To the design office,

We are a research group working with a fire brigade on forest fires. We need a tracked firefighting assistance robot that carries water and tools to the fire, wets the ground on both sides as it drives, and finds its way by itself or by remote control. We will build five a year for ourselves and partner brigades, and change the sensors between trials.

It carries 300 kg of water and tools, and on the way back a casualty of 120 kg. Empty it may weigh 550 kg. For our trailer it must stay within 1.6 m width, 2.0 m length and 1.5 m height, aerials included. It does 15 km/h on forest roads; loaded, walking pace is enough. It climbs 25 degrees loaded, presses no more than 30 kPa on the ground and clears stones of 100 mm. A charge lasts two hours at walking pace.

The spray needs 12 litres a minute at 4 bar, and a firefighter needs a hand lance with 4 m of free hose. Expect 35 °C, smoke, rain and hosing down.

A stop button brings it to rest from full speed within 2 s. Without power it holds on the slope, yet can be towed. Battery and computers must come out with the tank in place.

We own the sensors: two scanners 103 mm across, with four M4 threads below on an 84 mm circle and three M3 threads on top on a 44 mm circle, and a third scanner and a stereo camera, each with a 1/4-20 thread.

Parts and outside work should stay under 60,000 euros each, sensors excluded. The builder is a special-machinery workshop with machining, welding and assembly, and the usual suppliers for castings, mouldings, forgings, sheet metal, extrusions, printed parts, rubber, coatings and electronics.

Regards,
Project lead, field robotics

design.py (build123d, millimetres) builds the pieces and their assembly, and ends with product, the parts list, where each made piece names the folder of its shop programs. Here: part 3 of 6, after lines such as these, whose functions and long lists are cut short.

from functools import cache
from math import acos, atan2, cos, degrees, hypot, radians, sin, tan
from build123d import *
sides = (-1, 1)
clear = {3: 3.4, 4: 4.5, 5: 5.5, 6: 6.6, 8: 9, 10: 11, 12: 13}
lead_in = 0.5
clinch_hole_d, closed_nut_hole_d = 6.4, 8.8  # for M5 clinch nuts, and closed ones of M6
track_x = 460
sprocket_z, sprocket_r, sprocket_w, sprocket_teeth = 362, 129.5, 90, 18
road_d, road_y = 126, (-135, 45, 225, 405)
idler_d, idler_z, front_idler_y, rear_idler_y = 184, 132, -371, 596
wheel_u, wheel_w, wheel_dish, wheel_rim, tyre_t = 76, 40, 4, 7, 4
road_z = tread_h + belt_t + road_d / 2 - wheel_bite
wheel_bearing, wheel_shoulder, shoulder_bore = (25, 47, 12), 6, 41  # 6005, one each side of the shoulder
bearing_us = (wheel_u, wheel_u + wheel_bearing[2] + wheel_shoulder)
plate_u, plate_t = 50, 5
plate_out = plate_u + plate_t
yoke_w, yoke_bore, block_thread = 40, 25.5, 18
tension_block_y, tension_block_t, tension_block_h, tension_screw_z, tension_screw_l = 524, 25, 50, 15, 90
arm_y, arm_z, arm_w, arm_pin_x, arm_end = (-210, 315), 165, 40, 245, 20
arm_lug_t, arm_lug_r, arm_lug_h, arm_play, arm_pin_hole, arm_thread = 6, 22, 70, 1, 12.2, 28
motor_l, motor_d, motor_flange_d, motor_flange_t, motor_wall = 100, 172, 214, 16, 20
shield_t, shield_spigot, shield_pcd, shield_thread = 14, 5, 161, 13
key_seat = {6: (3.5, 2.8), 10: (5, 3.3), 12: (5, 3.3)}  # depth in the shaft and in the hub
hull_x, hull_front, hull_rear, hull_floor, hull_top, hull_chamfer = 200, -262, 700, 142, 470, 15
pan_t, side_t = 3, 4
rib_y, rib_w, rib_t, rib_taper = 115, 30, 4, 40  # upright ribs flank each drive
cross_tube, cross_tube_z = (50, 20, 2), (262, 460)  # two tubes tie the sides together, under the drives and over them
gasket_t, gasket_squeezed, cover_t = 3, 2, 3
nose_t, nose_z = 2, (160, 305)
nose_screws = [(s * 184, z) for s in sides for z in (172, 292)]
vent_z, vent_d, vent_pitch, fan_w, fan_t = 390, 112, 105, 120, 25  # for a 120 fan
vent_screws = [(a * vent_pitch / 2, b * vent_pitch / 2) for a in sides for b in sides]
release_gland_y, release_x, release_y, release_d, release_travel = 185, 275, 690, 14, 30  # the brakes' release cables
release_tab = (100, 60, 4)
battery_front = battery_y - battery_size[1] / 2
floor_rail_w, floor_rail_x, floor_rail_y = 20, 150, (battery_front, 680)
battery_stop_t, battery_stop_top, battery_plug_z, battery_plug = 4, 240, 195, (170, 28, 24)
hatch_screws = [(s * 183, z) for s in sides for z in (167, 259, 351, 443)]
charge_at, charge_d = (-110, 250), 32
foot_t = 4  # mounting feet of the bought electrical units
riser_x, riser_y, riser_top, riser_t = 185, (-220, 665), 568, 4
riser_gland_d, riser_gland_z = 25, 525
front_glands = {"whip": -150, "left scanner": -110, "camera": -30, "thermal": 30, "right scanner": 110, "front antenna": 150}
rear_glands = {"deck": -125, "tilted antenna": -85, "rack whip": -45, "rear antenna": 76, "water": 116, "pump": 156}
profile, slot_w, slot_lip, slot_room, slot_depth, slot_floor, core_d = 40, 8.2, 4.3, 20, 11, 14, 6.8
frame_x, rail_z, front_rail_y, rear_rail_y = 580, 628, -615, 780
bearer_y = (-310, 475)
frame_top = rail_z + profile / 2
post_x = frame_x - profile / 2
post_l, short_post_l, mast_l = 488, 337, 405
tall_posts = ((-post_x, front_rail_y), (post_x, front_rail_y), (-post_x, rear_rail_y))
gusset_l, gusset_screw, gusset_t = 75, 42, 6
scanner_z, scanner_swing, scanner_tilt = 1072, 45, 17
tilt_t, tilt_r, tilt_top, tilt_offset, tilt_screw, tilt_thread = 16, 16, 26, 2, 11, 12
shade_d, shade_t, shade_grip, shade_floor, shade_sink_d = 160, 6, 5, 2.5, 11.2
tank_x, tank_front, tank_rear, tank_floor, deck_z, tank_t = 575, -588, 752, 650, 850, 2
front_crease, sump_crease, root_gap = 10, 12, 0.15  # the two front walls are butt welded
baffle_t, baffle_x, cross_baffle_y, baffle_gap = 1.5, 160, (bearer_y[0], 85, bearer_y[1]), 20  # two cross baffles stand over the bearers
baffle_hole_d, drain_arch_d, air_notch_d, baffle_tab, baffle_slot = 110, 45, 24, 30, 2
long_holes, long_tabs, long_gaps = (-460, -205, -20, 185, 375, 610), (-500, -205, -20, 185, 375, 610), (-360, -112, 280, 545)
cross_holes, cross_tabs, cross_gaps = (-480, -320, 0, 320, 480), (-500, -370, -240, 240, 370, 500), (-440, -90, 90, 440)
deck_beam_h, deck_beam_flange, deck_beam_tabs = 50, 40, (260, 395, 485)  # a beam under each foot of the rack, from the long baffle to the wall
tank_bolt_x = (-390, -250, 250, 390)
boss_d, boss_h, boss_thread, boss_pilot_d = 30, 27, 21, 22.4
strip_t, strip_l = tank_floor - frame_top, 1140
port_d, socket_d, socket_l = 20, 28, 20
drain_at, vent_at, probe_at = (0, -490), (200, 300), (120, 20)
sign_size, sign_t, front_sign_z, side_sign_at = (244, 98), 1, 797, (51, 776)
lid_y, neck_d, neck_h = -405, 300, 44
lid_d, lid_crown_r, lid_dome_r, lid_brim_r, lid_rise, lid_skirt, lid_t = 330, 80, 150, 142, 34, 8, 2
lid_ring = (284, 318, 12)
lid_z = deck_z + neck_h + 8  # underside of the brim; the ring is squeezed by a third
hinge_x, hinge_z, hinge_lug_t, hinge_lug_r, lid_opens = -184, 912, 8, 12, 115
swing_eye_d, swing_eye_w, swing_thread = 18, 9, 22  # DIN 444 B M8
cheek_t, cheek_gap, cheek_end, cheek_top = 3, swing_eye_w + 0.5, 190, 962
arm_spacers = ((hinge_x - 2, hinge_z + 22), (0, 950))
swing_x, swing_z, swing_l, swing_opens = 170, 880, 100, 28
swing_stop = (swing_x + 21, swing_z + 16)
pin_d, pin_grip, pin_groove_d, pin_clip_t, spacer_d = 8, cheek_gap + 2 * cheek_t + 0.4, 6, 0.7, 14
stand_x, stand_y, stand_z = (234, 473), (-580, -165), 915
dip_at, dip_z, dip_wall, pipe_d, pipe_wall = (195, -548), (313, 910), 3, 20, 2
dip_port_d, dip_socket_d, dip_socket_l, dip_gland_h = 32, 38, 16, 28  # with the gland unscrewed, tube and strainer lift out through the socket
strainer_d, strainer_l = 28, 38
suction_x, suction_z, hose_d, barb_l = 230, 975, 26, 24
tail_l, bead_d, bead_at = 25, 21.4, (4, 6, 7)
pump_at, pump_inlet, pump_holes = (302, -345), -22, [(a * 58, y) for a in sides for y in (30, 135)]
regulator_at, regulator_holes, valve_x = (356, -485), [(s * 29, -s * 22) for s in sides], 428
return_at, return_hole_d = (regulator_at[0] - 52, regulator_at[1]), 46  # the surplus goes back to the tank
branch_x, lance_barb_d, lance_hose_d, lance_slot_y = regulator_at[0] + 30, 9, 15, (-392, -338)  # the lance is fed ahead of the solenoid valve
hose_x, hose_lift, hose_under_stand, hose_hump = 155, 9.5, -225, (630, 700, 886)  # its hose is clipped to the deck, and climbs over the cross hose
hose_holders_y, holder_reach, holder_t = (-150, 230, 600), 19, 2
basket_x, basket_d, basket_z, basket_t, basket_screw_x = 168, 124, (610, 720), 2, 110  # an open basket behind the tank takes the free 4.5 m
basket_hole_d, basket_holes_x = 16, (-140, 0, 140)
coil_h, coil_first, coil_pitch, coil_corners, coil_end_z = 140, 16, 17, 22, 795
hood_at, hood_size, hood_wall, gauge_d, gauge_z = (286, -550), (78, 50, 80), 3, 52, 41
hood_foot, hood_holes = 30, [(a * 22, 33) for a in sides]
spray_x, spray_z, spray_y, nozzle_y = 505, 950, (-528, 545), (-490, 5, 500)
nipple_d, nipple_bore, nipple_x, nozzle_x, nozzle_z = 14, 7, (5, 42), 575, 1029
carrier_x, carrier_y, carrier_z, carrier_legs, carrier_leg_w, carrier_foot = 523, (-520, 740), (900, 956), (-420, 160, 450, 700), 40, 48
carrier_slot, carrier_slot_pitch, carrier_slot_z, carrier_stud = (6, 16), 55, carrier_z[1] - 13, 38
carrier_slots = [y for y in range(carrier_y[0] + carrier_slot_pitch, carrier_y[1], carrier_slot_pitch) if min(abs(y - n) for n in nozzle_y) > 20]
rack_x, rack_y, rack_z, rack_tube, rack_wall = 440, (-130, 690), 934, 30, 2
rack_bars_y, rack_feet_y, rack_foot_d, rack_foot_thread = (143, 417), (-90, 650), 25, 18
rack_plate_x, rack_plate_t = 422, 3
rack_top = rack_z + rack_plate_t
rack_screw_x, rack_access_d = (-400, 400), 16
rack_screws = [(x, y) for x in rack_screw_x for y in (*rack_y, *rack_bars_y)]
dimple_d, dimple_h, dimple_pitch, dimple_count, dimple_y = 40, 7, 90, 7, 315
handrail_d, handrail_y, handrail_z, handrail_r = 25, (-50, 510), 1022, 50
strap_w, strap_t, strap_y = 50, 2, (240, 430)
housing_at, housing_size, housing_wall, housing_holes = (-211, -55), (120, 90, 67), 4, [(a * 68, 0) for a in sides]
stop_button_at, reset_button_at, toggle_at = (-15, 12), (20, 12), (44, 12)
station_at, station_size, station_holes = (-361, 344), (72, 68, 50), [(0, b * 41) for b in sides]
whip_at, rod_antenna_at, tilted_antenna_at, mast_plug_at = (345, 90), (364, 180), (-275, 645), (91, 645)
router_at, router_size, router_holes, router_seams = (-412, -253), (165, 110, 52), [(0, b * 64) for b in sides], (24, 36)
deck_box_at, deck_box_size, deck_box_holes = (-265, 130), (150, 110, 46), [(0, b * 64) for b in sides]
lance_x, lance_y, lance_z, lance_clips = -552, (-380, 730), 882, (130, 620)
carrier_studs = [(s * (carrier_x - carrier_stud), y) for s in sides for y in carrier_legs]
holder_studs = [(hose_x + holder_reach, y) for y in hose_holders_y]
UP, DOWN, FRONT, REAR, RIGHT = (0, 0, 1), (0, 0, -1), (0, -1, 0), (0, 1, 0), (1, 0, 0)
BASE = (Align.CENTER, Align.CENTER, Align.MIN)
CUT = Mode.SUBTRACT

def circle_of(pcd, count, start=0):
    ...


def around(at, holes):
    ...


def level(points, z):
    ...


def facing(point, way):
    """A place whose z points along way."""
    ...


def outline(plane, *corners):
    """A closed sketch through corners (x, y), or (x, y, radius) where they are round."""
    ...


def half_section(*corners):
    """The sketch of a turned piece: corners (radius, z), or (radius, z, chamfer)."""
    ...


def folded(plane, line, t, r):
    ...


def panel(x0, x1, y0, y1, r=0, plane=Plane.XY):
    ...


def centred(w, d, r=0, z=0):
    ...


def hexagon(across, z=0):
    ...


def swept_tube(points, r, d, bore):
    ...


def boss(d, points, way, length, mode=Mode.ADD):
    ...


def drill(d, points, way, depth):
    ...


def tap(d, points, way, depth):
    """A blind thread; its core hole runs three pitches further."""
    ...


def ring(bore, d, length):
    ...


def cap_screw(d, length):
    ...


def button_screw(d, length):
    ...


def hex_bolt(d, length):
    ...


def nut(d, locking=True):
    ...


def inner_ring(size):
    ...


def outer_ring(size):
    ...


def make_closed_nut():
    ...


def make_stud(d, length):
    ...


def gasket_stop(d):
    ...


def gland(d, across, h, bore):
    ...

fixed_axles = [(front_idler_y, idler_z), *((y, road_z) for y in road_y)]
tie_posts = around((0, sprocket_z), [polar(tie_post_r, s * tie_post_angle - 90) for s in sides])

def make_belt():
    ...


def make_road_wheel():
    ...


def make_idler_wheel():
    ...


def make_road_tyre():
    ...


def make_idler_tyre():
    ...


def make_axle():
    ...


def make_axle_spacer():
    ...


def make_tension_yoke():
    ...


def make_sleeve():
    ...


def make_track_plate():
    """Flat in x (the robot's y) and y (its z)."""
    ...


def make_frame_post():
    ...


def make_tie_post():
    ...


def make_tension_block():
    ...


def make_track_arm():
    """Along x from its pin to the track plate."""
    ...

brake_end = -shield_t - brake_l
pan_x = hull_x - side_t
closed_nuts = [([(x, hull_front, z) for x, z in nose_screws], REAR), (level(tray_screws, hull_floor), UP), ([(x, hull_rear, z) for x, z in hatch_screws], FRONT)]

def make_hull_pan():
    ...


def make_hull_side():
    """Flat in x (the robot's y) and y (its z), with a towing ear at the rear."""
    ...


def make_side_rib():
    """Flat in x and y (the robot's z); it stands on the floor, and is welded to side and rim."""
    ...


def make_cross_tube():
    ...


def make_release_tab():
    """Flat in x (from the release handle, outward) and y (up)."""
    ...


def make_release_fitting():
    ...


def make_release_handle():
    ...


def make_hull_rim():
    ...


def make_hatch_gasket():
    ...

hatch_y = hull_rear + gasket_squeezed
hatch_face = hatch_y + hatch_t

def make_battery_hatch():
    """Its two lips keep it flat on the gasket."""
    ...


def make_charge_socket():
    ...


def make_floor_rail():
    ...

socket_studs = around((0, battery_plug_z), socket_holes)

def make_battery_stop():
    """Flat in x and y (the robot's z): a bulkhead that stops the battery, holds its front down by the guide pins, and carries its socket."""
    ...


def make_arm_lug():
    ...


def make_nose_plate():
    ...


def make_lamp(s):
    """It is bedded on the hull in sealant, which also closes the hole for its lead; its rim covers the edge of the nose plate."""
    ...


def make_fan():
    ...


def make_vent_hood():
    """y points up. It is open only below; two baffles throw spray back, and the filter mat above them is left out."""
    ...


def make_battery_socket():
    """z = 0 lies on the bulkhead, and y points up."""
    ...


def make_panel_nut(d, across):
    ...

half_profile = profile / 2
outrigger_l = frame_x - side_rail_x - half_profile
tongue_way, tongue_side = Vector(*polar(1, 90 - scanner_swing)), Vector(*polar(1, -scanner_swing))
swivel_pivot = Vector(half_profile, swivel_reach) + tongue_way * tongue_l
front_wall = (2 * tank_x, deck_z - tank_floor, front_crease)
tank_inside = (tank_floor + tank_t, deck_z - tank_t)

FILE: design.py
deck_studs = carrier_studs + around(router_at, router_holes) + around(deck_box_at, deck_box_holes) + holder_studs + [(lance_x, y) for y in lance_clips]


@cache
def make_deck():
    with BuildPart() as deck:
        extrude(panel(-tank_x, tank_x, tank_front, tank_rear), tank_t)
        drill(neck_d - 2 * tank_t, [(0, lid_y, 0)], UP, tank_t)
        drill(pipe_d + 0.2, [(*return_at, 0)], UP, tank_t)
        drill(dip_port_d + 1, [(*dip_at, 0)], UP, tank_t)
        drill(port_d + 1, level([vent_at, probe_at], 0), UP, tank_t)
        drill(6, level(deck_studs, 0), UP, tank_t)
        with Locations(*[(s * baffle_x, y) for s in sides for y in long_tabs]):  # the baffles' tabs are welded into these slots and ground flush
            Box(baffle_slot, baffle_tab + 0.5, tank_t, align=BASE, mode=CUT)
        with Locations(*[(x, y) for x in cross_tabs for y in cross_baffle_y], *[(s * x, y) for s in sides for x in deck_beam_tabs for y in rack_feet_y]):
            Box(baffle_tab + 0.5, baffle_slot, tank_t, align=BASE, mode=CUT)
    return deck.part


baffle_h = tank_inside[1] - tank_inside[0]


def baffle(start, end, holes, tabs, gaps, crossings, open_at):
    """Holes damp the surge, arches let it drain and notches let the air out; it is slotted half through where it crosses the others."""
    with BuildPart() as piece:
        extrude(outline(Plane.XY, (start + 10, 0), (end - 10, 0), (end, 10), (end, baffle_h), (start, baffle_h), (start, 10)), baffle_t)
        with Locations(*[(at, baffle_h) for at in tabs]):
            Box(baffle_tab, 2 * tank_t, baffle_t, align=BASE)
        with Locations(*[(at, open_at) for at in crossings]):
            Box(baffle_t + 0.2, baffle_h + 0.5, baffle_t, align=BASE, mode=CUT)
        drill(baffle_hole_d, [(at, baffle_h / 2, 0) for at in holes], UP, baffle_t)
        drill(drain_arch_d, [(at, 0, 0) for at in gaps], UP, baffle_t)
        drill(air_notch_d, [(at, baffle_h, 0) for at in gaps], UP, baffle_t)
    return piece.part


@cache
def make_long_baffle():
    return baffle(tank_front + baffle_gap, tank_rear - baffle_gap, long_holes, long_tabs, long_gaps, cross_baffle_y, 0)


@cache
def make_cross_baffle():
    with BuildPart() as piece:  # with floor and deck it is a beam, which brings the load in to the bearers' seats; it stands on the floor bosses
        add(baffle(tank_t - tank_x, tank_x - tank_t, cross_holes, cross_tabs, cross_gaps, (-baffle_x, baffle_x), baffle_h))
        with Locations(*[(x, 0) for x in tank_bolt_x]):
            Box(boss_d + 1, 2 * boss_h, baffle_t, align=BASE, mode=CUT)
    return piece.part


@cache
def make_deck_beam():
    """Flat in x and y (the robot's z, from the deck's underside); its flange is welded to the wall, and its cut corners let the air pass."""
    start, end, air = baffle_x + baffle_t / 2, tank_x - tank_t, 10
    with BuildPart() as beam:
        extrude(folded(Plane.XZ.offset(air), [(start, 0), (end, 0), (end, deck_beam_flange)], baffle_t, baffle_t), deck_beam_h - air)
        extrude(outline(Plane.XY, (start, -air), (end - air, -air), (end - air, 0), (start + air, 0)), baffle_t)
        with Locations(*[(x, 0) for x in deck_beam_tabs]):
            Box(baffle_tab, 2 * tank_t, baffle_t, align=BASE)
    return beam.part


@cache
def make_floor_boss():
    pilot, foot = boss_pilot_d / 2 - 0.2, frame_top - tank_inside[0]
    with BuildPart() as piece:  # its pilot reaches through the rubber strip and stands on the bearer
        revolve(half_section((0, foot), (pilot, foot, 0.3), (pilot, 0), (boss_d / 2, 0), (boss_d / 2, boss_h, 1), (0, boss_h)))
        tap(10, [(0, 0, foot)], UP, boss_thread)
    return piece.part


def weld_socket(thread_d, d, length):
    with BuildPart() as socket:
        revolve(half_section((thread_d / 2, 0), (d / 2, 0), (d / 2, length, 1), (thread_d / 2, length)))
    return socket.part


@cache
def make_tank_socket():
    return weld_socket(port_d, socket_d, socket_l)  # M20 x 1.5


@cache
def make_dip_socket():
    return weld_socket(dip_port_d, dip_socket_d, dip_socket_l)  # M32 x 1.5


@cache
def make_tank_strip():
    with BuildPart() as strip:
        extrude(centred(strip_l, profile - 2), strip_t)
        drill(boss_pilot_d + 2, [(x, 0, 0) for x in tank_bolt_x], UP, strip_t)
    return strip.part


@cache
def make_drain_plug():
    with BuildPart() as plug:
        boss(port_d, [(0, 0, 0)], DOWN, 12)
        boss(26, [(0, 0, 0)], UP, 3)
        extrude(hexagon(19, 3), 7)
    return plug.part


@cache
def make_breather():
    with BuildPart() as breather:
        revolve(half_section((5, -12), (port_d / 2, -12), (port_d / 2, 0), (17, 0), (17, 20, 3), (0, 20), (0, 14), (5, 14)))
        drill(6, [(-17, 0, 9)], (1, 0, 0), 34)
    return breather.part


@cache
def make_level_probe():
    with BuildPart() as probe:
        revolve(half_section((0, -205), (6, -205), (6, -12), (port_d / 2, -12), (port_d / 2, 0), (16, 0), (16, 20, 2), (0, 20)))
    return probe.part


@cache
def make_sign():
    with BuildPart() as sign:
        extrude(centred(*sign_size, 2), sign_t)
    return sign.part


# ---------------------------------------------------------------- Lid; flat pieces in x and y (the robot's z)

lid_line = [(lid_d / 2 - lid_t, lid_rise + lid_skirt), (lid_d / 2 - lid_t, lid_rise, 4), (lid_brim_r, lid_rise, 8), (lid_crown_r, 0, lid_dome_r), (0, 0)]
crown_z = lid_z + lid_rise + lid_t


@cache
def make_neck():
    return ring(neck_d - 2 * tank_t, neck_d, neck_h)


@cache
def make_lid():
    """z points down from the inside of the crown."""
    with BuildPart() as lid:
        revolve(folded(Plane.XZ, lid_line, lid_t, 4))
    return lid.part


def make_lid_ring():
    return ring(*lid_ring)


@cache
def make_lid_cheek():
    left, right, low = hinge_x - hinge_lug_r, hinge_x + hinge_lug_r, hinge_z - hinge_lug_r
    with BuildPart() as cheek:
        extrude(outline(Plane.XY, (left, low, hinge_lug_r), (right, low, hinge_lug_r), (right, hinge_z + 11, 6), (-60, crown_z), (cheek_end, crown_z, 4), (cheek_end, cheek_top, 4),
                        (-50, cheek_top, 300), (left, cheek_top - 18, 8)), cheek_t)
        drill(pin_d + 0.2, [(hinge_x, hinge_z, 0)], UP, cheek_t)
        drill(clear[6], level(arm_spacers, 0), UP, cheek_t)
    return cheek.part


@cache
def make_hinge_lug():
    left, right, top, shoulder = hinge_x - hinge_lug_r, hinge_x + hinge_lug_r, hinge_z + hinge_lug_r, deck_z + 34
    with BuildPart() as lug:
        extrude(outline(Plane.XY, (left, deck_z), (-neck_d / 2, deck_z), (-neck_d / 2, shoulder), (right, shoulder, 5), (right, top, hinge_lug_r), (left, top, hinge_lug_r)), hinge_lug_t)
        drill(pin_d + 0.3, [(hinge_x, hinge_z, 0)], UP, hinge_lug_t)
    return lug.part


@cache
def make_swing_lug():
    x, z = swing_stop
    with BuildPart() as lug:  # the knob clamps the lid's arm onto its top, which sets the ring's squeeze
        extrude(outline(Plane.XY, (neck_d / 2, deck_z + 6), (x + 11, swing_z - 10, 10), (x + 11, crown_z, 8), (x - 14, crown_z, 1), (x - 14, swing_z + 10, 3), (neck_d / 2, swing_z + 10)), cheek_t)
        drill(pin_d + 0.2, [(swing_x, swing_z, 0)], UP, cheek_t)
        drill(clear[6], [(x, z, 0)], UP, cheek_t)
    return lug.part


@cache
def make_lid_spacer():
    with BuildPart() as spacer:
        revolve(half_section((clear[6] / 2, 0), (spacer_d / 2, 0, 0.3), (spacer_d / 2, cheek_gap, 0.3), (clear[6] / 2, cheek_gap)))
    return spacer.part


pin_groove = (pin_grip, pin_grip + pin_clip_t + 0.05)


@cache
def make_lid_pin():
    r, neck = pin_d / 2 - 0.02, pin_groove_d / 2
    with BuildPart() as pin:
        revolve(half_section((0, -2.5), (6, -2.5, lead_in), (6, 0), (r, 0), (r, pin_groove[0]), (neck, pin_groove[0]), (neck, pin_groove[1]), (r, pin_groove[1]), (r, pin_grip + 3.5, lead_in), (0, pin_grip + 3.5)))
    return pin.part


@cache
def make_pin_clip():
    with BuildPart() as clip:
        add(ring(pin_groove_d, 12, pin_clip_t))
        extrude(panel(0, 7, -2.6, 2.6), pin_clip_t, mode=CUT)
    return clip.part


@cache
def make_swing_bolt():
    with BuildPart() as bolt:
        boss(swing_eye_d, [(0, -swing_eye_w / 2, 0)], REAR, swing_eye_w)
        boss(8, [(0, 0, 0)], UP, swing_l)
        drill(pin_d + 0.1, [(0, -swing_eye_w / 2, 0)], REAR, swing_eye_w)
    return bolt.part


@cache
def make_star_knob():
    with BuildPart() as knob:
        revolve(outline(Plane.XZ, (0, 0), (11, 0), (13, 17), (28, 19, 2), (28, 37, 5), (0, 37)))
        drill(19, level(circle_of(62, 6), 10), UP, 30)
        drill(8, [(0, 0, 0)], UP, 26)
    return knob.part


# ---------------------------------------------------------------- Water

bore_d = 13
stand_nuts = around(pump_at, pump_holes) + around(regulator_at, regulator_holes) + around(hood_at, hood_holes)
port_z = spray_z - stand_z  # of the regulator and the valve, over the stand
pump_z = suction_z - stand_z


@cache
def make_pump_stand():
    line = [(stand_y[1], deck_z), (stand_y[1], stand_z), (stand_y[0], stand_z), (stand_y[0], deck_z)]
    with BuildPart() as stand:
        extrude(folded(Plane.YZ.offset(stand_x[0]), line, tank_t, tank_t), stand_x[1] - stand_x[0])
        drill(clinch_hole_d, level(stand_nuts, stand_z), DOWN, tank_t)
        drill(return_hole_d, [(*return_at, stand_z)], DOWN, tank_t)
        extrude(panel(branch_x - 11, branch_x + 11, *lance_slot_y, 11, Plane.XY.offset(stand_z)), -tank_t, mode=CUT)
    return stand.part


def make_dip_tube():
    return ring(pipe_d - 2 * dip_wall, pipe_d, dip_z[1] - dip_z[0])


pipe_thread = 15


@cache
def make_strainer():
    r = strainer_d / 2
    with BuildPart() as strainer:  # the gauze over its windows is left out
        revolve(half_section((0, -strainer_l), (r, -strainer_l, 2), (r, pipe_thread - 3, 2), (pipe_d / 2, pipe_thread - 3), (pipe_d / 2, -2), (r - 2, -4), (r - 2, 2 - strainer_l), (0, 2 - strainer_l)))
        for plane in (Plane.XZ, Plane.YZ):
            extrude(panel(-6, 6, 3 - strainer_l, -5, 5, plane), strainer_d, both=True, mode=CUT)
    return strainer.part


@cache
def make_dip_gland():
    r = dip_port_d / 2
    with BuildPart() as piece:  # its cap nut swages a ferrule onto the tube, and holds the tee at any angle
        revolve(half_section((0, -12), (r, -12, 1), (r, 0), (r + 2, 0), (r + 2, 11, lead_in), (r, 11), (r, 13), (r + 2, 13, lead_in), (r + 2, dip_gland_h, 2), (0, dip_gland_h)))
        for s in sides:  # spanner flats
            extrude(panel(s * (r + 2) - 2, s * (r + 2) + 2, -r, r, plane=Plane.XY.offset(3)), dip_gland_h, mode=CUT)
        drill(pipe_d, [(0, 0, -12)], UP, dip_gland_h + 12)
    return piece.part


tee_z = dip_z[1] - pipe_thread + 2
tee_port = (suction_x - dip_at[0], 0, suction_z - tee_z)


@cache
def make_suction_tee():
    x, _, z = tee_port
    with BuildPart() as tee:
        revolve(half_section((0, 0), (16.5, 0, 1), (16.5, 6), (15.5, 8), (16.5, 10), (16.5, 46, 4), (10, 46), (10, 58), (12, 58), (12, 112), (0, 112)))
        extrude(hexagon(24, 112), 24)  # priming cap
        boss(20, [(0, 0, z)], (1, 0, 0), x)
        boss(25, [(x, -13, z)], REAR, 27)
        boss(pipe_d, [(x, 14, z)], REAR, barb_l)
        drill(pipe_d, [(0, 0, 0)], UP, pipe_thread - 2)
        drill(bore_d, [(0, 0, 0)], UP, z + 8)
        drill(bore_d - 1, [(0, 0, z)], (1, 0, 0), x)
        drill(bore_d, [(x, -8, z)], REAR, 22 + barb_l)
    return tee.part

@cache
def make_pump():
    outlet = regulator_at[0] - pump_at[0]  # its outlet elbow stands in line with the regulator
    ports, chamber = [(pump_inlet, 0, pump_z), (outlet, 0, port_z)], 17
    with BuildPart() as pump:
        with Locations(facing((0, 0, pump_z), REAR)):
            add(pump_barrel())
        for y in sorted({y for _, y in pump_holes}):
            extrude(panel(-66, 66, y - 10, y + 10, 4), foot_t)
            extrude(panel(-24, 24, y - 10, y + 10), pump_z - 30)
        drill(clear[5], level(pump_holes, 0), UP, foot_t)
        boss(9, [(x, 0, pump_z + z) for x, z in circle_of(78, 6, 30)], FRONT, 3)  # the head's screws
        extrude(outline(Plane.XZ.offset(-26), (-12, pump_z + 46), (12, pump_z + 46), (0, pump_z + 70, 5)), 4)  # lifting eye
        drill(6, [(0, 20, pump_z + 57)], REAR, 8)
        boss(20, [(outlet, chamber - 4, port_z)], (-1, 0, 0), 28)
        boss(25, ports[1:], REAR, chamber + 2)
        boss(pipe_d, ports, FRONT, barb_l)
        drill(bore_d, [(x, -barb_l, z) for x, _, z in ports], REAR, barb_l + chamber)
        drill(bore_d - 1, [(outlet, chamber - 4, port_z)], (-1, 0, 0), 32)
        drill(84, [(0, 10, pump_z)], REAR, 14)  # diaphragm chamber
    return pump.part


def pump_barrel():
    with BuildPart() as barrel:
        revolve(half_section((0, 0), (50, 0, 5), (50, 50, 2), (46, 50), (46, 150), (48, 150), (48, 165, 6), (0, 165)))
    return barrel.part


plug_d, plug_floor, regulator_h, gauge_port, outlet_port, return_port, port_thread = 26, 15, 95, 45, 52, 36, 14
branch_port, lever_top, neck_top, stem_d, stem_top, knob_z, knob_h, knob_thread = 20, 115, 126, 20, 150, 129, 46, 26
branch_at = branch_x - regulator_at[0]


@cache
def make_regulator():
    """Water comes in from +y, and leaves toward +x for the booms and the lance, or toward -x for the tank. The gauge reads the outlet."""
    middle, to_gauge = (0, 0, port_z), Vector(-21, -23, 0)
    with BuildPart() as body:
        extrude(centred(74, 58, 6), foot_t)
        revolve(half_section((0, 0), (23, 0), (23, 62), (19, 64), (19, 72), (24, 74), (24, regulator_h, 2), (0, regulator_h)))
        for way, reach in ((RIGHT, outlet_port), ((-1, 0, 0), return_port)):
            boss(28, [middle], way, reach)
        boss(pipe_d, [middle], REAR, 24 + barb_l)
        boss(17, [middle], FRONT, gauge_port)
        boss(13, [(branch_at, 0, port_z)], REAR, branch_port)
        boss(lance_barb_d, [(branch_at, branch_port, port_z)], REAR, barb_l)
        drill(plug_d, [(0, 0, plug_floor)], UP, regulator_h)
        drill(bore_d, [middle], REAR, 24 + barb_l)
        for s, reach in zip(sides, (return_port, outlet_port)):
            drill(bore_d, [middle], (s, 0, 0), reach)
            drill(port_d, [(s * reach, 0, port_z)], (-s, 0, 0), port_thread)
        drill(lance_barb_d - 3, [(branch_at, 0, port_z)], REAR, branch_port + barb_l)
        drill(10, [(0, -gauge_port, port_z)], REAR, 12)
        drill(4, [(0, -gauge_port, port_z)], REAR, gauge_port - 23)
        drill(3, [(21, -2, port_z)], to_gauge, to_gauge.length)
        drill(clear[5], level(regulator_holes, 0), UP, foot_t)
    return body.part


@cache
def make_regulator_plug():
    """Its angled passage joins the inlet to the outlet, or, after a quarter turn, to the return. The relief valve in it, which the knob sets, is left out."""
    r, stem = plug_d / 2 - 0.02, stem_d / 2
    with BuildPart() as plug:
        revolve(half_section((0, plug_floor), (r, plug_floor), (r, regulator_h), (stem, regulator_h), (stem, lever_top), (13.5, lever_top), (13.5, neck_top), (stem, neck_top), (stem, stem_top, 1), (0, stem_top)))
        drill(bore_d, [(0, -bore_d / 2, port_z)], REAR, plug_d)
        drill(bore_d - 1, [(0, 0, port_z)], RIGHT, plug_d)
    return plug.part


@cache
def make_regulator_lever():
    with BuildPart() as lever:
        revolve(half_section((0, regulator_h + 0.1), (22, regulator_h + 0.1), (22, lever_top, 3), (0, lever_top)))
        extrude(outline(Plane.XZ, (0, 99), (40, 102), (68, 93, 3), (68, 119, 3), (40, 111), (0, 112)), 5, both=True)
        drill(stem_d, [(0, 0, regulator_h)], UP, lever_top)
    return lever.part


@cache
def make_regulator_knob():
    with BuildPart() as knob:
        revolve(half_section((0, 0), (19, 0, 2), (19, 14), (15, knob_h, 3), (0, knob_h)))
        drill(5, level(circle_of(39, 8), 8), UP, knob_h)
        drill(stem_d, [(0, 0, 0)], UP, knob_thread)
    return knob.part


return_reach, return_neck = regulator_at[0] - return_at[0] - return_port, 12


@cache
def make_return_elbow():
    """About its bend; x points to the regulator. It carries the air-bleed cap."""
    with BuildPart() as elbow:
        revolve(half_section((0, -return_neck - barb_l), (pipe_d / 2, -return_neck - barb_l), (pipe_d / 2, -return_neck), (12, -return_neck), (12, 14, 3), (7, 14), (7, 46), (0, 46)))
        extrude(hexagon(17, 46), 22)
        boss(port_d, [(0, 0, 0)], RIGHT, return_reach + port_thread - 2)
        drill(bore_d, [(0, 0, 8)], DOWN, 8 + return_neck + barb_l)
        drill(bore_d - 1, [(0, 0, 0)], RIGHT, return_reach + port_thread)
    return elbow.part


def dial(d, z):
    with BuildPart() as face:
        boss(d, [(0, 0, z)], UP, 1.5)
        with Locations((0, 0, z + 1.5)), PolarLocations(d / 2 - 4, 11, -45, 297):
            Box(5, 1, 1, mode=CUT)
        with Locations(Pos(0, 0, z + 1.5) * Rot(0, 0, 225) * Pos(5, 0, 0)):
            Box(d / 2, 2, 1, align=BASE)
    return face.part


def bezel(z):
    """The rim of a gauge, which holds its dial down."""
    return (gauge_d / 2 - 4.2, z + 4), (gauge_d / 2 - 4.2, z + 1.5), (gauge_d / 2 - 3, z + 1.5), (gauge_d / 2 - 3, z)


@cache
def make_pressure_gauge():
    with BuildPart() as gauge:
        revolve(half_section((0, -10), (5, -10), (5, 0), (8, 0), (8, 5), (gauge_d / 2, 5, 2), (gauge_d / 2, 31, 1), *bezel(27), (0, 27)))
    return gauge.part


@cache
def make_level_gauge():
    with BuildPart() as gauge:
        revolve(half_section((0, -38), (gauge_d / 2, -38, 1), (gauge_d / 2, 0), (29, 0), (29, 5, 2), *bezel(1), (0, 1)))
    return gauge.part


@cache
def make_gauge_hood():
    w, d, h = hood_size

    def arch(inset, y):
        x = w / 2 - inset
        return outline(Plane.XZ.offset(-y), (-x, 0), (x, 0), (x, h - inset, x), (-x, h - inset, x))

    with BuildPart() as hood:
        extrude(arch(0, d / 2), d)
        extrude(arch(hood_wall, d / 2), d - 2 * hood_wall, mode=CUT)
        extrude(centred(w, d), foot_t)
        extrude(panel(-hood_foot, hood_foot, 0, d / 2 + 15, 6), foot_t)
        drill(gauge_d + 0.6, [(0, -d / 2, gauge_z)], REAR, 2 * hood_wall)
        drill(clear[5], level(hood_holes, 0), UP, foot_t)
    return hood.part


valve_face = valve_x - regulator_at[0] - outlet_port


@cache
def make_solenoid_valve():
    inlet = valve_face + port_thread - 2
    with BuildPart() as valve:
        extrude(centred(2 * valve_face, 36, 4, -19), 38)
        revolve(half_section((0, 19), (15, 19), (15, 46, 2), (6, 46), (6, 52, 1), (0, 52)))
        boss(port_d, [(0, 0, 0)], (-1, 0, 0), inlet)
        boss(pipe_d, [(0, 0, 0)], FRONT, 18 + barb_l)
        drill(bore_d - 1, [(0, 0, 0)], (-1, 0, 0), inlet)
        drill(bore_d, [(0, 8, 0)], FRONT, 26 + barb_l)
    return valve.part


hose_grip = 0.4  # a hose's bore is this much smaller than its tail
hose_bore = pipe_d - hose_grip
suction_ends = ((suction_x, dip_at[1] + 15), (pump_at[0] + pump_inlet, pump_at[1] - 1))
basket_y = rear_rail_y + half_profile
coil_low = basket_z[0] + basket_t + lance_hose_d / 2
coil_turn = [(hose_x, coil_low), (-hose_x, coil_low), (-hose_x, coil_low + coil_h), (hose_x, coil_low + coil_h)]
coil = [(coil_turn[k % 4][0], basket_y + coil_first + k * coil_pitch / 4, coil_turn[k % 4][1]) for k in range(coil_corners)]
clipped = level([(branch_x, -310), (branch_x, hose_under_stand), (hose_x, hose_under_stand), (hose_x, hose_hump[0])], deck_z + hose_lift)
coupling_at = (*coil[-1][:2], coil_end_z)
hose_courses = {  # corners, and the radius of the bends
    "suction": ([(x, y + run, suction_z) for (x, y), runs in zip(suction_ends, ((0, 50), (-50, 0))) for run in runs], 100),
    "pressure": ([(regulator_at[0], y, spray_z) for y in (regulator_at[1] + 25, pump_at[1] - 1)], 0),
    "feed": ([(valve_x, regulator_at[1] - 19, spray_z), (valve_x, spray_y[0] - 40, spray_z), (spray_x, spray_y[0] - 40, spray_z), (spray_x, spray_y[0] + barb_l - 1, spray_z)], 38),
    "cross": ([(s * x, y, z) for s in sides for x, y, z in [(spray_x, spray_y[1] - barb_l + 1, spray_z), (spray_x, 728, spray_z), (350, 728, deck_z + hose_d / 2 + 1)][::-s]], 80),
    "return": ([(*return_at, z) for z in (deck_z + 1, spray_z - return_neck - 1)], 0),
    "lance": ([(branch_x, regulator_at[1] + branch_port + 1, spray_z), (branch_x, -400, spray_z), *clipped,
               (hose_x, *hose_hump[1:]), (*coil[0][:2], hose_hump[2]), *coil, coupling_at], 50),
}


@cache
def hose(name, d=hose_d, tail_d=pipe_d):
    return swept_tube(*hose_courses[name], d, tail_d - hose_grip)


@cache
def make_hose_cap():
    with BuildPart() as cap:
        revolve(half_section((hose_bore / 2, 0), (hose_d / 2, 0), (hose_d / 2, barb_l + 3, 2), (0, barb_l + 3), (0, barb_l - 1), (hose_bore / 2, barb_l - 1)))
    return cap.part


@cache
def hose_clip(d, screw):
    with BuildPart() as clip:
        add(ring(d - 0.4, d + 1.2, 9))
        extrude(panel(d / 2 + 0.2, d / 2 + screw, -screw, screw, 2), 9)
    return clip.part


@cache
def make_hose_holder():
    """z = 0 lies on the deck, and the hose runs along y."""
    with BuildPart() as holder:
        extrude(panel(-3, holder_reach + 8, -7.5, 7.5, 2), holder_t)
        boss(lance_hose_d + 3, [(0, -7.5, hose_lift)], REAR, 15)
        drill(lance_hose_d - hose_grip, [(0, -7.5, hose_lift)], REAR, 15)
        drill(clear[6], [(holder_reach, 0, 0)], UP, holder_t)
    return holder.part


@cache
def make_lance_coupling():
    r = lance_barb_d / 2
    with BuildPart() as coupling:  # it is pushed onto the gun's nipple for use, and shuts itself when it is off
        revolve(half_section((r - 1.5, -barb_l), (r, -barb_l), (r, 0), (9, 0, 1), (9, 16), (11.5, 16, 1), (11.5, 42, 1), (r, 42), (r, 18), (0, 18), (0, 12), (r - 1.5, 12)))
    return coupling.part


basket_screws = [(s * basket_screw_x, basket_y, rail_z) for s in sides]


@cache
def make_hose_basket():
    (low, top), back = basket_z, basket_y + basket_d
    with BuildPart() as basket:
        extrude(folded(Plane.YZ, [(basket_y, top), (basket_y, low), (back, low), (back, top)], basket_t, basket_t), basket_x, both=True)
        drill(clear[8], basket_screws, REAR, basket_t)
        drill(basket_hole_d, [(x, back, z) for x, _, z in basket_screws], FRONT, basket_t)  # for the driver
        drill(basket_hole_d, [(x, basket_y + basket_d / 2, low) for x in basket_holes_x], UP, basket_t)  # drains
    return basket.part


@cache
def make_basket_end():
    """Flat in x (the robot's y) and y (its z)."""
    (low, top), back = basket_z, basket_y + basket_d
    with BuildPart() as end:
        extrude(outline(Plane.XY, (basket_y, low, 2 * basket_t), (back, low, 2 * basket_t), (back, top), (basket_y, top)), basket_t)
    return end.part


pipe_y = (spray_y[0] + tail_l, spray_y[1] - tail_l)


@cache
def make_spray_pipe():
    """Along z from its front end; the holes face x."""
    with BuildPart() as pipe:
        add(ring(pipe_d - 2 * pipe_wall, pipe_d, pipe_y[1] - pipe_y[0]))
        drill(nipple_d + 0.2, [(0, 0, y - pipe_y[0]) for y in nozzle_y], (1, 0, 0), pipe_d)
    return pipe.part


@cache
def make_hose_tail():
    """From its tip; the hose clip sits behind the bead."""
    r, bore = pipe_d / 2, pipe_d / 2 - pipe_wall
    with BuildPart() as tail:
        revolve(half_section((bore, 0), (r - 0.5, 0), (bead_d / 2, bead_at[0]), (bead_d / 2, bead_at[1]), (r, bead_at[2]), (r, tail_l, 0.3), (bore, tail_l)))
    return tail.part


@cache
def make_pipe_saddle():
    """Flat in x (from the pipe) and y (the robot's z); it braces a leg of the carrier and bears the pipe."""
    toe, wall, floor = carrier_x - carrier_foot - spray_x, carrier_x - tank_t - spray_x, deck_z + tank_t
    with BuildPart() as saddle:
        extrude(outline(Plane.XY, (toe, floor), (wall - 4, floor), (wall, floor + 4), (wall, spray_z), (-15, spray_z, 2), (toe, floor + 10, 4)), tank_t)
        drill(pipe_d + 0.2, [(0, spray_z, 0)], UP, tank_t)
    return saddle.part


nipple_l, nipple_thread = nipple_x[1] - nipple_x[0], 12


@cache
def make_nipple():
    with BuildPart() as nipple:
        revolve(half_section((nipple_bore / 2, 0), (nipple_d / 2, 0, 0.3), (nipple_d / 2, nipple_l, 1), (nipple_bore / 2, nipple_l)))
    return nipple.part


elbow_reach, elbow_rise = nozzle_x - spray_x - nipple_x[1] + nipple_thread - 2, 22


@cache
def make_elbow():
    with BuildPart() as elbow:
        boss(21, [(0, 0, 0)], (-1, 0, 0), elbow_reach)
        revolve(outline(Plane.XZ, (0, -12), (12, -12, 6), (12, elbow_rise), (7, elbow_rise), (7, elbow_rise + 10), (0, elbow_rise + 10)))
        drill(nipple_d, [(-elbow_reach, 0, 0)], (1, 0, 0), nipple_thread)
        drill(nipple_bore, [(0, 0, 0)], (-1, 0, 0), elbow_reach)
        drill(nipple_bore + 1, [(0, 0, -5)], UP, elbow_rise + 15)
    return elbow.part


nozzle_h, nozzle_out, nozzle_in = nozzle_z - spray_z - elbow_rise, 30, 48


@cache
def make_nozzle_body():
    """x points outward. The upper arm carries the tip and the drip stop; the lower one is blanked off."""
    with BuildPart() as body:
        revolve(outline(Plane.XZ, (0, 0), (10, 0), (10, 14), (8, 16), (8, nozzle_h - 14), (12, nozzle_h - 12), (12, nozzle_h + 14, 6), (0, nozzle_h + 14)))
        boss(16, [(-nozzle_in, 0, nozzle_h)], (1, 0, 0), nozzle_in + nozzle_out)
        extrude(outline(Plane.YZ.offset(nozzle_out - 12), *around((0, nozzle_h), circle_of(24, 6))), 12)
        boss(20, [(-32, 0, nozzle_h)], (1, 0, 0), 10)
        boss(15, [(0, 0, 27)], (1, 0, 0), 36)
        extrude(outline(Plane.YZ.offset(14), *around((0, 27), circle_of(24, 6))), 14)
        drill(14, [(0, 0, 0)], UP, 11)
        drill(nipple_bore + 1, [(0, 0, 0)], UP, nozzle_h + 5)
        drill(nipple_bore, [(0, 0, nozzle_h)], (1, 0, 0), nozzle_out)
        drill(10, [(nozzle_out, 0, nozzle_h)], (-1, 0, 0), 9)
        drill(10, [(-nozzle_in, 0, nozzle_h)], (1, 0, 0), 9)
    return body.part


@cache
def make_nozzle_tip():
    with BuildPart() as tip:
        revolve(half_section((3, -8), (5, -8), (5, 0), (8, 0), (8, 7), (5, 13), (0.85, 13), (0.85, 10), (3, 7)))
    return tip.part


@cache
def make_drip_stop():
    with BuildPart() as cap:
        revolve(half_section((0, -8), (5, -8), (5, 0), (9, 0), (9, 16, 3), (0, 16)))
    return cap.part


@cache
def make_right_carrier():
    """A slotted strip on four legs, whose notches hold the nipples."""
    wall, low, top = Plane.YZ.offset(carrier_x - tank_t), *carrier_z
    leg = [(carrier_x - carrier_foot, deck_z), (carrier_x, deck_z), (carrier_x, low)]
    slot_r, slot_reach = (size / 2 for size in carrier_slot)
    with BuildPart() as carrier:
        extrude(panel(*carrier_y, low, top, 5, wall), tank_t)
        for y in carrier_legs:
            extrude(folded(Plane.XZ.offset(-y), leg, tank_t, tank_t), carrier_leg_w / 2, both=True)
            drill(clear[6], [(carrier_x - carrier_stud, y, deck_z)], UP, tank_t)
        for y in nozzle_y:
            r = nipple_d / 2 + 0.1
            extrude(outline(wall, (y - r, spray_z - r, r), (y + r, spray_z - r, r), (y + r, top), (y - r, top)), tank_t, mode=CUT)
        for y in carrier_slots:
            extrude(panel(y - slot_r, y + slot_r, carrier_slot_z - slot_reach, carrier_slot_z + slot_reach, slot_r, wall), tank_t, mode=CUT)
    return carrier.part


@cache
def make_left_carrier():
    with BuildPart() as carrier:
        add(mirror(make_right_carrier(), Plane.YZ, mode=Mode.PRIVATE))
    return carrier.part


gun_l, lance_d = 450, 16


@cache
def make_spray_gun():
    with BuildPart() as gun:  # its lever opens the valve at the end of the inlet; both are drawn shut
        revolve(half_section((0, -barb_l), (lance_barb_d / 2, -barb_l), (lance_barb_d / 2, 0), (12, 0, 2), (12, 30), (19, 40), (19, 200), (16, 210), (16, 300), (20, 310), (20, gun_l, 4),
                             (7, gun_l), (7, gun_l - 14), (0, gun_l - 14)))
        extrude(outline(Plane.XZ, (15, 225), (15, 205), (23, 195), (25, 70, 1), (28, 70, 1), (26, 205, 8)), 6, both=True)
        drill(lance_barb_d - 3, [(0, 0, -barb_l)], UP, barb_l + 205)
    return gun.part


@cache
def make_lance():
    length = lance_y[1] - lance_y[0] - gun_l
    with BuildPart() as lance:
        revolve(half_section((0, -12), (7, -12), (7, 0), (lance_d / 2, 0), (lance_d / 2, 130), (16, 140), (16, 260), (lance_d / 2, 270), (lance_d / 2, length - 60), (15, length - 50), (15, length, 4), (0, length)))
    return lance.part


@cache
def make_lance_clip():
    h = lance_z - deck_z
    with BuildPart() as clip:
        extrude(outline(Plane.XZ, (-11, 0), (11, 0), (10, h + 7), (8.5, h + 7), (7.4, h + 4), (-7.4, h + 4), (-8.5, h + 7), (-10, h + 7)), 8, both=True)
        drill(lance_d, [(0, -8, h)], REAR, 16)
        extrude(centred(14.8, 16, z=h), 8, mode=CUT)
        drill(6, [(0, 0, 0)], UP, 14)
    return clip.part


# ---------------------------------------------------------------- Rack

rack_middle = sum(rack_y) / 2


def rack_bar(length, holes, below, above, mitred=True):
    """Square tube along x; mitred ones are longest at +y. A screw clamps one wall, and the tool passes the other."""
    r, lean = rack_tube / 2, rack_tube / 2 * mitred
    with BuildPart() as bar:
        extrude(panel(-r, r, -r, r, 2 * rack_wall, Plane.YZ), length / 2 + lean, both=True)
        extrude(panel(rack_wall - r, r - rack_wall, rack_wall - r, r - rack_wall, rack_wall, Plane.YZ), length / 2 + lean, both=True, mode=CUT)
        if mitred:
            extrude(outline(Plane.XY, (-length / 2 - 2 * r, 2 * r), (2 * r - length / 2, -2 * r), (length / 2 - 2 * r, -2 * r), (length / 2 + 2 * r, 2 * r)), rack_tube, both=True, mode=Mode.INTERSECT)
        drill(below, [(x, 0, 0) for x in holes], DOWN, r)
        drill(above, [(x, 0, 0) for x in holes], UP, r)
    return bar.part


@cache
def make_rack_side():
    return rack_bar(rack_y[1] - rack_y[0], [y - rack_middle for y in rack_feet_y], clear[8], rack_access_d)


@cache
def make_rack_end():
    return rack_bar(2 * rack_x, rack_screw_x, rack_access_d, clear[6])


@cache
def make_rack_bar():
    return rack_bar(2 * rack_x - rack_tube, rack_screw_x, rack_access_d, clear[6], False)


handrail_points = [(0, y, z) for y, z in ((handrail_y[0], rack_z), (handrail_y[0], handrail_z), (handrail_y[1], handrail_z), (handrail_y[1], rack_z))]


@cache
def make_handrail():
    return swept_tube(handrail_points, handrail_r, handrail_d, handrail_d - 2 * rack_wall)


@cache
def make_strap():
    """From the handrails' height; each end is looped round a handrail."""
    r, half = handrail_d / 2, strap_w / 2
    ends = [(s * rack_x, -half, 0) for s in sides]
    with BuildPart() as strap:  # drawn taut; its buckle lets it out over tools or a casualty's legs
        boss(handrail_d + 2 * strap_t, ends, REAR, strap_w)
        extrude(panel(-rack_x, rack_x, -half, half, plane=Plane.XY.offset(r - 1)), strap_t)
        extrude(centred(70, strap_w + 6, 4, r - 1), 14)
        drill(handrail_d - hose_grip, ends, REAR, strap_w)  # the rubber-coated loops grip the rails
    return strap.part


rack_foot_h = rack_z - rack_tube - deck_z


@cache
def make_rack_foot():
    with BuildPart() as foot:  # welded to the deck over a beam, with the rack as its jig
        revolve(half_section((0, 0), (rack_foot_d / 2, 0), (rack_foot_d / 2, rack_foot_h, lead_in), (0, rack_foot_h)))
        tap(8, [(0, 0, rack_foot_h)], DOWN, rack_foot_thread)
    return foot.part


rack_nuts = around(housing_at, housing_holes) + around(station_at, station_holes)
rack_aerials = [whip_at, rod_antenna_at, tilted_antenna_at, mast_plug_at]
rack_cable_holes, cable_hole_d = [around(housing_at, [stop_button_at])[0], station_at], 24
dimples = [((i - dimple_count // 2) * dimple_pitch, dimple_y + (k - dimple_count // 2) * dimple_pitch) for i in range(dimple_count) for k in range(dimple_count)]
rack_plate_y = (rack_y[0] - rack_tube / 2, rack_y[1] + rack_tube / 2)


@cache
def make_rack_plate():
    with BuildPart() as plate:
        extrude(panel(-rack_plate_x, rack_plate_x, *rack_plate_y), rack_plate_t)
        with Locations(*level(dimples, rack_plate_t)):
            Cone(dimple_d / 2 + dimple_h, dimple_d / 2, dimple_h, align=BASE)
        with Locations(*level(dimples, 0)):
            Cone(dimple_d / 2 + dimple_h, dimple_d / 2, dimple_h, align=BASE, mode=CUT)
        for d, holes in ((clear[6], rack_screws), (clinch_hole_d, rack_nuts), (clear[8], rack_aerials), (cable_hole_d, rack_cable_holes)):
            drill(d, level(holes, 0), UP, rack_plate_t)
    return plate.part


# ---------------------------------------------------------------- Places

laid = {}


def lay(name, piece, places):
    """Copies of a piece at these places, which the order of assembly looks up again."""
    laid[name] = list(places)
    return [place * piece for place in laid[name]]


def standing(points, z, way=UP):
    return [facing((x, y, z), way) if way != UP else Pos(x, y, z) for x, y in points]


def on_drives(x, holes=((0, 0),), inward=False):
    """On both drive axes, x from the robot's middle; z points away from the hull."""
    return [Pos(s * x, 0, sprocket_z) * Rot(0, s * 90, 0) * Pos(*hole) * Rot(180 * inward, 0, 0) for s in sides for hole in holes]


def keyed(x, shaft_d, key, angles=(0,)):
    return [place * Rot(0, 0, a) * Plane(origin=(shaft_d / 2 - key_seat[key[0]][0], 0, 0), x_dir=REAR, z_dir=RIGHT).location for place in on_drives(x) for a in angles]


road_hubs = [(s, y, road_z, hand) for s in sides for y in road_y for hand in sides]
idler_hubs = [(s, y, idler_z, hand) for s in sides for y in (front_idler_y, rear_idler_y) for hand in sides]
hubs = road_hubs + idler_hubs
fixed_hubs = [hub for hub in hubs if hub[1] != rear_idler_y]


def on_hubs(which, *us):
    return [Pos(s * track_x + hand * u, y, z) * Rot(0, hand * 90, 0) for s, y, z, hand in which for u in us]


def across(points):
    return [Pos(s * track_x, y, z) * Rot(0, 90, 0) for s in sides for y, z in points]


def upright(y):
    """For flat pieces that face forward; their back lies at y."""
    return Plane.XZ.offset(-y).location


reducer_x, inner_plate_x, outer_plate_x = hull_x + motor_l, track_x - plate_out, track_x + plate_out
brake_x, encoder_x = hull_x - shield_t, hull_x + brake_end
arm_cheek = (arm_w + arm_play) / 2
gasket_bite, drawer_face_y = (gasket_t - gasket_squeezed) / 2, riser_y[1] - riser_t
ALONG_X, ALONG_Y = Rot(0, 90, 0), Rot(-90, 0, 0)
post_top, mast_top, rail_face = frame_top + post_l, frame_top + mast_l, front_rail_y - half_profile
antenna_posts, mast_at = tall_posts[1:], (0, rear_rail_y)
gusset_places = [Pos(s * (post_x - half_profile), y, frame_top) * Rot(0, 0, 90 + 90 * s) for y in (front_rail_y, rear_rail_y) for s in sides]
gusset_seats = [place * seat for place in gusset_places for seat in (Pos(gusset_screw, 0, 0), Plane((0, 0, gusset_screw), UP, (1, 0, 0)).location)]
brace_ends = [(s, low, high) for s in sides for low, high in zip(bearer_y, (front_rail_y, rear_rail_y))]
hose_ends = {name: [(Vector(*end), Vector(*inward) - Vector(*end)) for end, inward in (points[:2], points[:-3:-1])] for name, (points, _) in hose_courses.items()}
hose_cap_at = (-spray_x, spray_y[0] + barb_l - 1, spray_z)
nozzle_places = [Pos(s * nozzle_x, y, spray_z) * Rot(0, 0, 90 - 90 * s) for s in sides for y in nozzle_y]
pressure_gauge_place = Pos(regulator_at[0], regulator_at[1] - gauge_port, spray_z) * Rot(90, 0, 0)
level_gauge_place = Pos(hood_at[0], hood_at[1] - hood_size[1] / 2, stand_z + gauge_z) * Rot(90, 0, 0)
housing_top, station_top = rack_top + housing_size[2], rack_top + station_size[2]
cheek_out = cheek_gap / 2 + cheek_t
spacer_spots, pin_spots = [*arm_spacers, swing_stop], [(hinge_x, hinge_z), (swing_x, swing_z)]
sign_lean = degrees(atan2(front_crease, front_wall[1] / 2))
sign_y = tank_front - tank_t - (deck_z - front_sign_z) * tan(radians(sign_lean))
slot_covers = [(s * (frame_x - outrigger_l / 2), y - half_profile, rail_z) for y in (*bearer_y, rear_rail_y) for s in sides]
gland_places = {name: facing((x, y - k * riser_t, riser_gland_z), (0, k, 0)) for k, y, row in zip(sides, riser_y, (front_glands, rear_glands)) for name, x in row.items()}


def clips_on(ends):
    """The screw of each clip stands on top, or to the left on an upright hose."""
    return [Plane(end, (-1, 0, 0) if way.Z else UP, way).location * Pos(0, 0, 6) for end, way in ends]


def in_slot(point, run, out):
    return Plane(origin=point, x_dir=run, z_dir=out).location


def swivel_place(s):
    return Pos(s * post_x, rail_face, scanner_z) * (Rot(180, 0, 0) if s > 0 else Rot(0, 0, 180))


def swivel_way(s, way):
    return Vector(s * way.X, -way.Y, 0)


def pivot_point(s, along):
    """On the tilt screw's axis, this far out from the tongue."""
    return swivel_place(s).position + swivel_way(s, swivel_pivot + tongue_side * along)


def tilt_place(s):
    out, lean = swivel_way(s, tongue_way), radians(scanner_tilt)
    return Plane(pivot_point(s, tilt_t / 2), out * cos(lean) - Vector(UP) * sin(lean), out * sin(lean) + Vector(UP) * cos(lean)).location


def shield_place(s):
    return tilt_place(s) * Pos(tilt_offset, 0, tilt_top)


def scanner_place(s):
    """Its plug points to the robot's middle."""
    return shield_place(s) * Pos(0, 0, shade_t) * Rot(0, 0, s * scanner_swing)


def on_hatch(points, y, way=REAR):
    return [facing((x, y, z), way) for x, z in points]


def across_lid(spots, y, way):
    return [facing((x, lid_y + y, z), way) for x, z in spots]


if __name__ == "__main__":
    assembly = Compound(children=[
        *lay("Hull pan", make_hull_pan(), [Pos()]),  # Hull pan
        *lay("Hull side", make_hull_side(), [Plane.YZ.offset(x).location for x in (-hull_x, pan_x)]),  # Hull side
        *lay("Side rib", make_side_rib(), [Pos(0, k * rib_y, 0) * Rot(0, 0, 90 - 90 * s) * upright(rib_t / 2) for s in sides for k in sides]),  # Side rib
        *lay("Cross tube", make_cross_tube(), [Pos(0, 0, z) for z in cross_tube_z]),  # Cross tube
        *lay("Hull rim", make_hull_rim(), [Pos(0, 0, hull_top)]),  # Hull rim
        *lay("Floor rail", make_floor_rail(), [Pos(s * floor_rail_x, 0, hull_floor + pan_t) for s in sides]),  # Floor rail
        *lay("Battery stop", make_battery_stop(), [upright(battery_front)]),  # Battery stop
        *lay("Socket stud", make_stud(5, 16), [facing((x, battery_front, z), FRONT) for x, z in socket_studs]),  # Socket stud
        *lay("Battery socket", make_battery_socket(), [Pos(0, 0, battery_plug_z) * upright(battery_front - battery_stop_t)]),  # Battery socket
        *lay("Socket nut", nut(5), [facing((x, battery_front - battery_stop_t - foot_t, z), FRONT) for x, z in socket_studs]),  # Socket nut
        *lay("Release tab", make_release_tab(), [Plane((s * release_x, release_y - (s < 0) * release_tab[2], sprocket_z), (s, 0, 0), (0, -s, 0)).location for s in sides]),  # Release tab
        *lay("Release fitting", make_release_fitting(), [Plane((s * release_x, release_y, sprocket_z), RIGHT, REAR).location for s in sides]),  # Release fitting
        *lay("Release handle", make_release_handle(), laid["Release fitting"]),  # Release handle
        *lay("Release nut", make_panel_nut(release_d, 19), [facing((s * release_x, release_y - release_tab[2], sprocket_z), FRONT) for s in sides]),  # Release nut
        *lay("Release gland", gland(12, 15, 22, 5), [facing((s * hull_x, release_gland_y, sprocket_z), (s, 0, 0)) for s in sides]),  # Release gland
        *lay("Arm lug", make_arm_lug(), [Plane((s * arm_pin_x, y + k * (arm_cheek + arm_lug_t / 2) + s * arm_lug_t / 2, arm_z), (s, 0, 0), (0, -s, 0)).location for s in sides for y in arm_y for k in sides]),  # Arm lug
        *lay("Closed nut", make_closed_nut(), [facing(Vector(*point) + Vector(*way) * pan_t, way) for points, way in closed_nuts for point in points]),  # Closed nut
        *lay("Nose plate", make_nose_plate(), [upright(hull_front)]),  # Nose plate
        *lay("Nose screw", button_screw(6, 10), [facing((x, hull_front - nose_t, z), FRONT) for x, z in nose_screws]),  # Nose screw
        *lay("Left lamp", make_lamp(-1), [Pos()]),  # Left lamp
        *lay("Right lamp", make_lamp(1), [Pos()]),  # Right lamp
        *lay("Fan", make_fan(), [Plane((0, hull_front + pan_t, vent_z), (1, 0, 0), REAR).location]),  # Fan
        *lay("Vent hood", make_vent_hood(), [Plane((0, y, vent_z), (-s, 0, 0), (0, s, 0)).location for s, y in zip(sides, (hull_front, hatch_face))]),  # Vent hood
        *lay("Fan screw", cap_screw(4, 35), on_hatch(around((0, vent_z), vent_screws), hull_front + pan_t + fan_t)),  # Fan screw
        *lay("Hood screw", button_screw(4, 10), on_hatch(around((0, vent_z), vent_screws), hatch_y, FRONT)),  # Hood screw
        *lay("Battery hatch", make_battery_hatch(), [Pos()]),  # Battery hatch
        *lay("Hatch gasket", make_hatch_gasket(), [upright(hatch_y)]),  # Hatch gasket
        *lay("Hatch stop", gasket_stop(6), on_hatch(hatch_screws, hull_rear)),  # Hatch stop
        *lay("Hatch screw", button_screw(6, 12), on_hatch(hatch_screws, hatch_face)),  # Hatch screw
        *lay("Charge socket", make_charge_socket(), on_hatch([charge_at], hatch_face)),  # Charge socket
        *lay("Charge socket nut", make_panel_nut(charge_d, 41), on_hatch([charge_at], hatch_y, FRONT)),  # Charge socket nut

        *lay("Track belt", make_belt(), [Pos(s * track_x, 0, 0) for s in sides]),  # Track belt
        *lay("Track plate", make_track_plate(), [Plane.YZ.offset(s * (track_x + k * (plate_u + plate_t / 2)) - plate_t / 2).location for s in sides for k in sides]),  # Track plate
        *lay("Axle", make_axle(), across([*fixed_axles, (rear_idler_y, idler_z)])),  # Axle
        *lay("Axle spacer", make_axle_spacer(), across(fixed_axles)),  # Axle spacer
        *lay("Tension yoke", make_tension_yoke(), across([(rear_idler_y, idler_z)])),  # Tension yoke
        *lay("Tension block", make_tension_block(), [Pos(s * track_x, tension_block_y, idler_z) for s in sides]),  # Tension block
        *lay("Block screw", button_screw(8, 20), [facing((s * (track_x + k * plate_out), tension_block_y, idler_z + j * tension_screw_z), (s * k, 0, 0)) for s in sides for k in sides for j in sides]),  # Block screw
        *lay("Tension screw", hex_bolt(16, tension_screw_l), [facing((s * track_x, rear_idler_y - yoke_w / 2 - tension_screw_l, idler_z), FRONT) for s in sides]),  # Tension screw
        *lay("Tension locknut", nut(16, False), [facing((s * track_x, tension_block_y - tension_block_t / 2, idler_z), FRONT) for s in sides]),  # Tension locknut
        *lay("Frame post", make_frame_post(), across([(y, arm_z) for y in arm_y])),  # Frame post
        *lay("Tie post", make_tie_post(), across(tie_posts)),  # Tie post
        *lay("Tie post screw", button_screw(10, 25), [facing((s * (track_x + k * plate_out), y, z), (s * k, 0, 0)) for s in sides for k in sides for y, z in tie_posts]),  # Tie post screw
        *lay("Track arm", make_track_arm(), [Pos(s * arm_pin_x, y, arm_z) * Rot(0, 0, 90 - 90 * s) for s in sides for y in arm_y]),  # Track arm
        *lay("Arm screw", cap_screw(12, 130), [facing((s * outer_plate_x, y, arm_z), (s, 0, 0)) for s in sides for y in arm_y]),  # Arm screw

        *lay("Arm bolt", hex_bolt(12, 70), [facing((s * arm_pin_x, y - arm_cheek - arm_lug_t, arm_z), FRONT) for s in sides for y in arm_y]),  # Arm bolt
        *lay("Arm nut", nut(12), [facing((s * arm_pin_x, y + arm_cheek + arm_lug_t, arm_z), REAR) for s in sides for y in arm_y]),  # Arm nut
        *lay("Sleeve", make_sleeve(), on_hubs(hubs, plate_out)),  # Sleeve
        *lay("Road wheel", make_road_wheel(), on_hubs(road_hubs, wheel_u)),  # Road wheel
        *lay("Road tyre", make_road_tyre(), on_hubs(road_hubs, wheel_u + 1)),  # Road tyre
        *lay("Idler wheel", make_idler_wheel(), on_hubs(idler_hubs, wheel_u)),  # Idler wheel
        *lay("Idler tyre", make_idler_tyre(), on_hubs(idler_hubs, wheel_u + 1)),  # Idler tyre
        *lay("Wheel bearing inner", inner_ring(wheel_bearing), on_hubs(hubs, *bearing_us)),  # Wheel bearing inner
        *lay("Wheel bearing outer", outer_ring(wheel_bearing), on_hubs(hubs, *bearing_us)),  # Wheel bearing outer
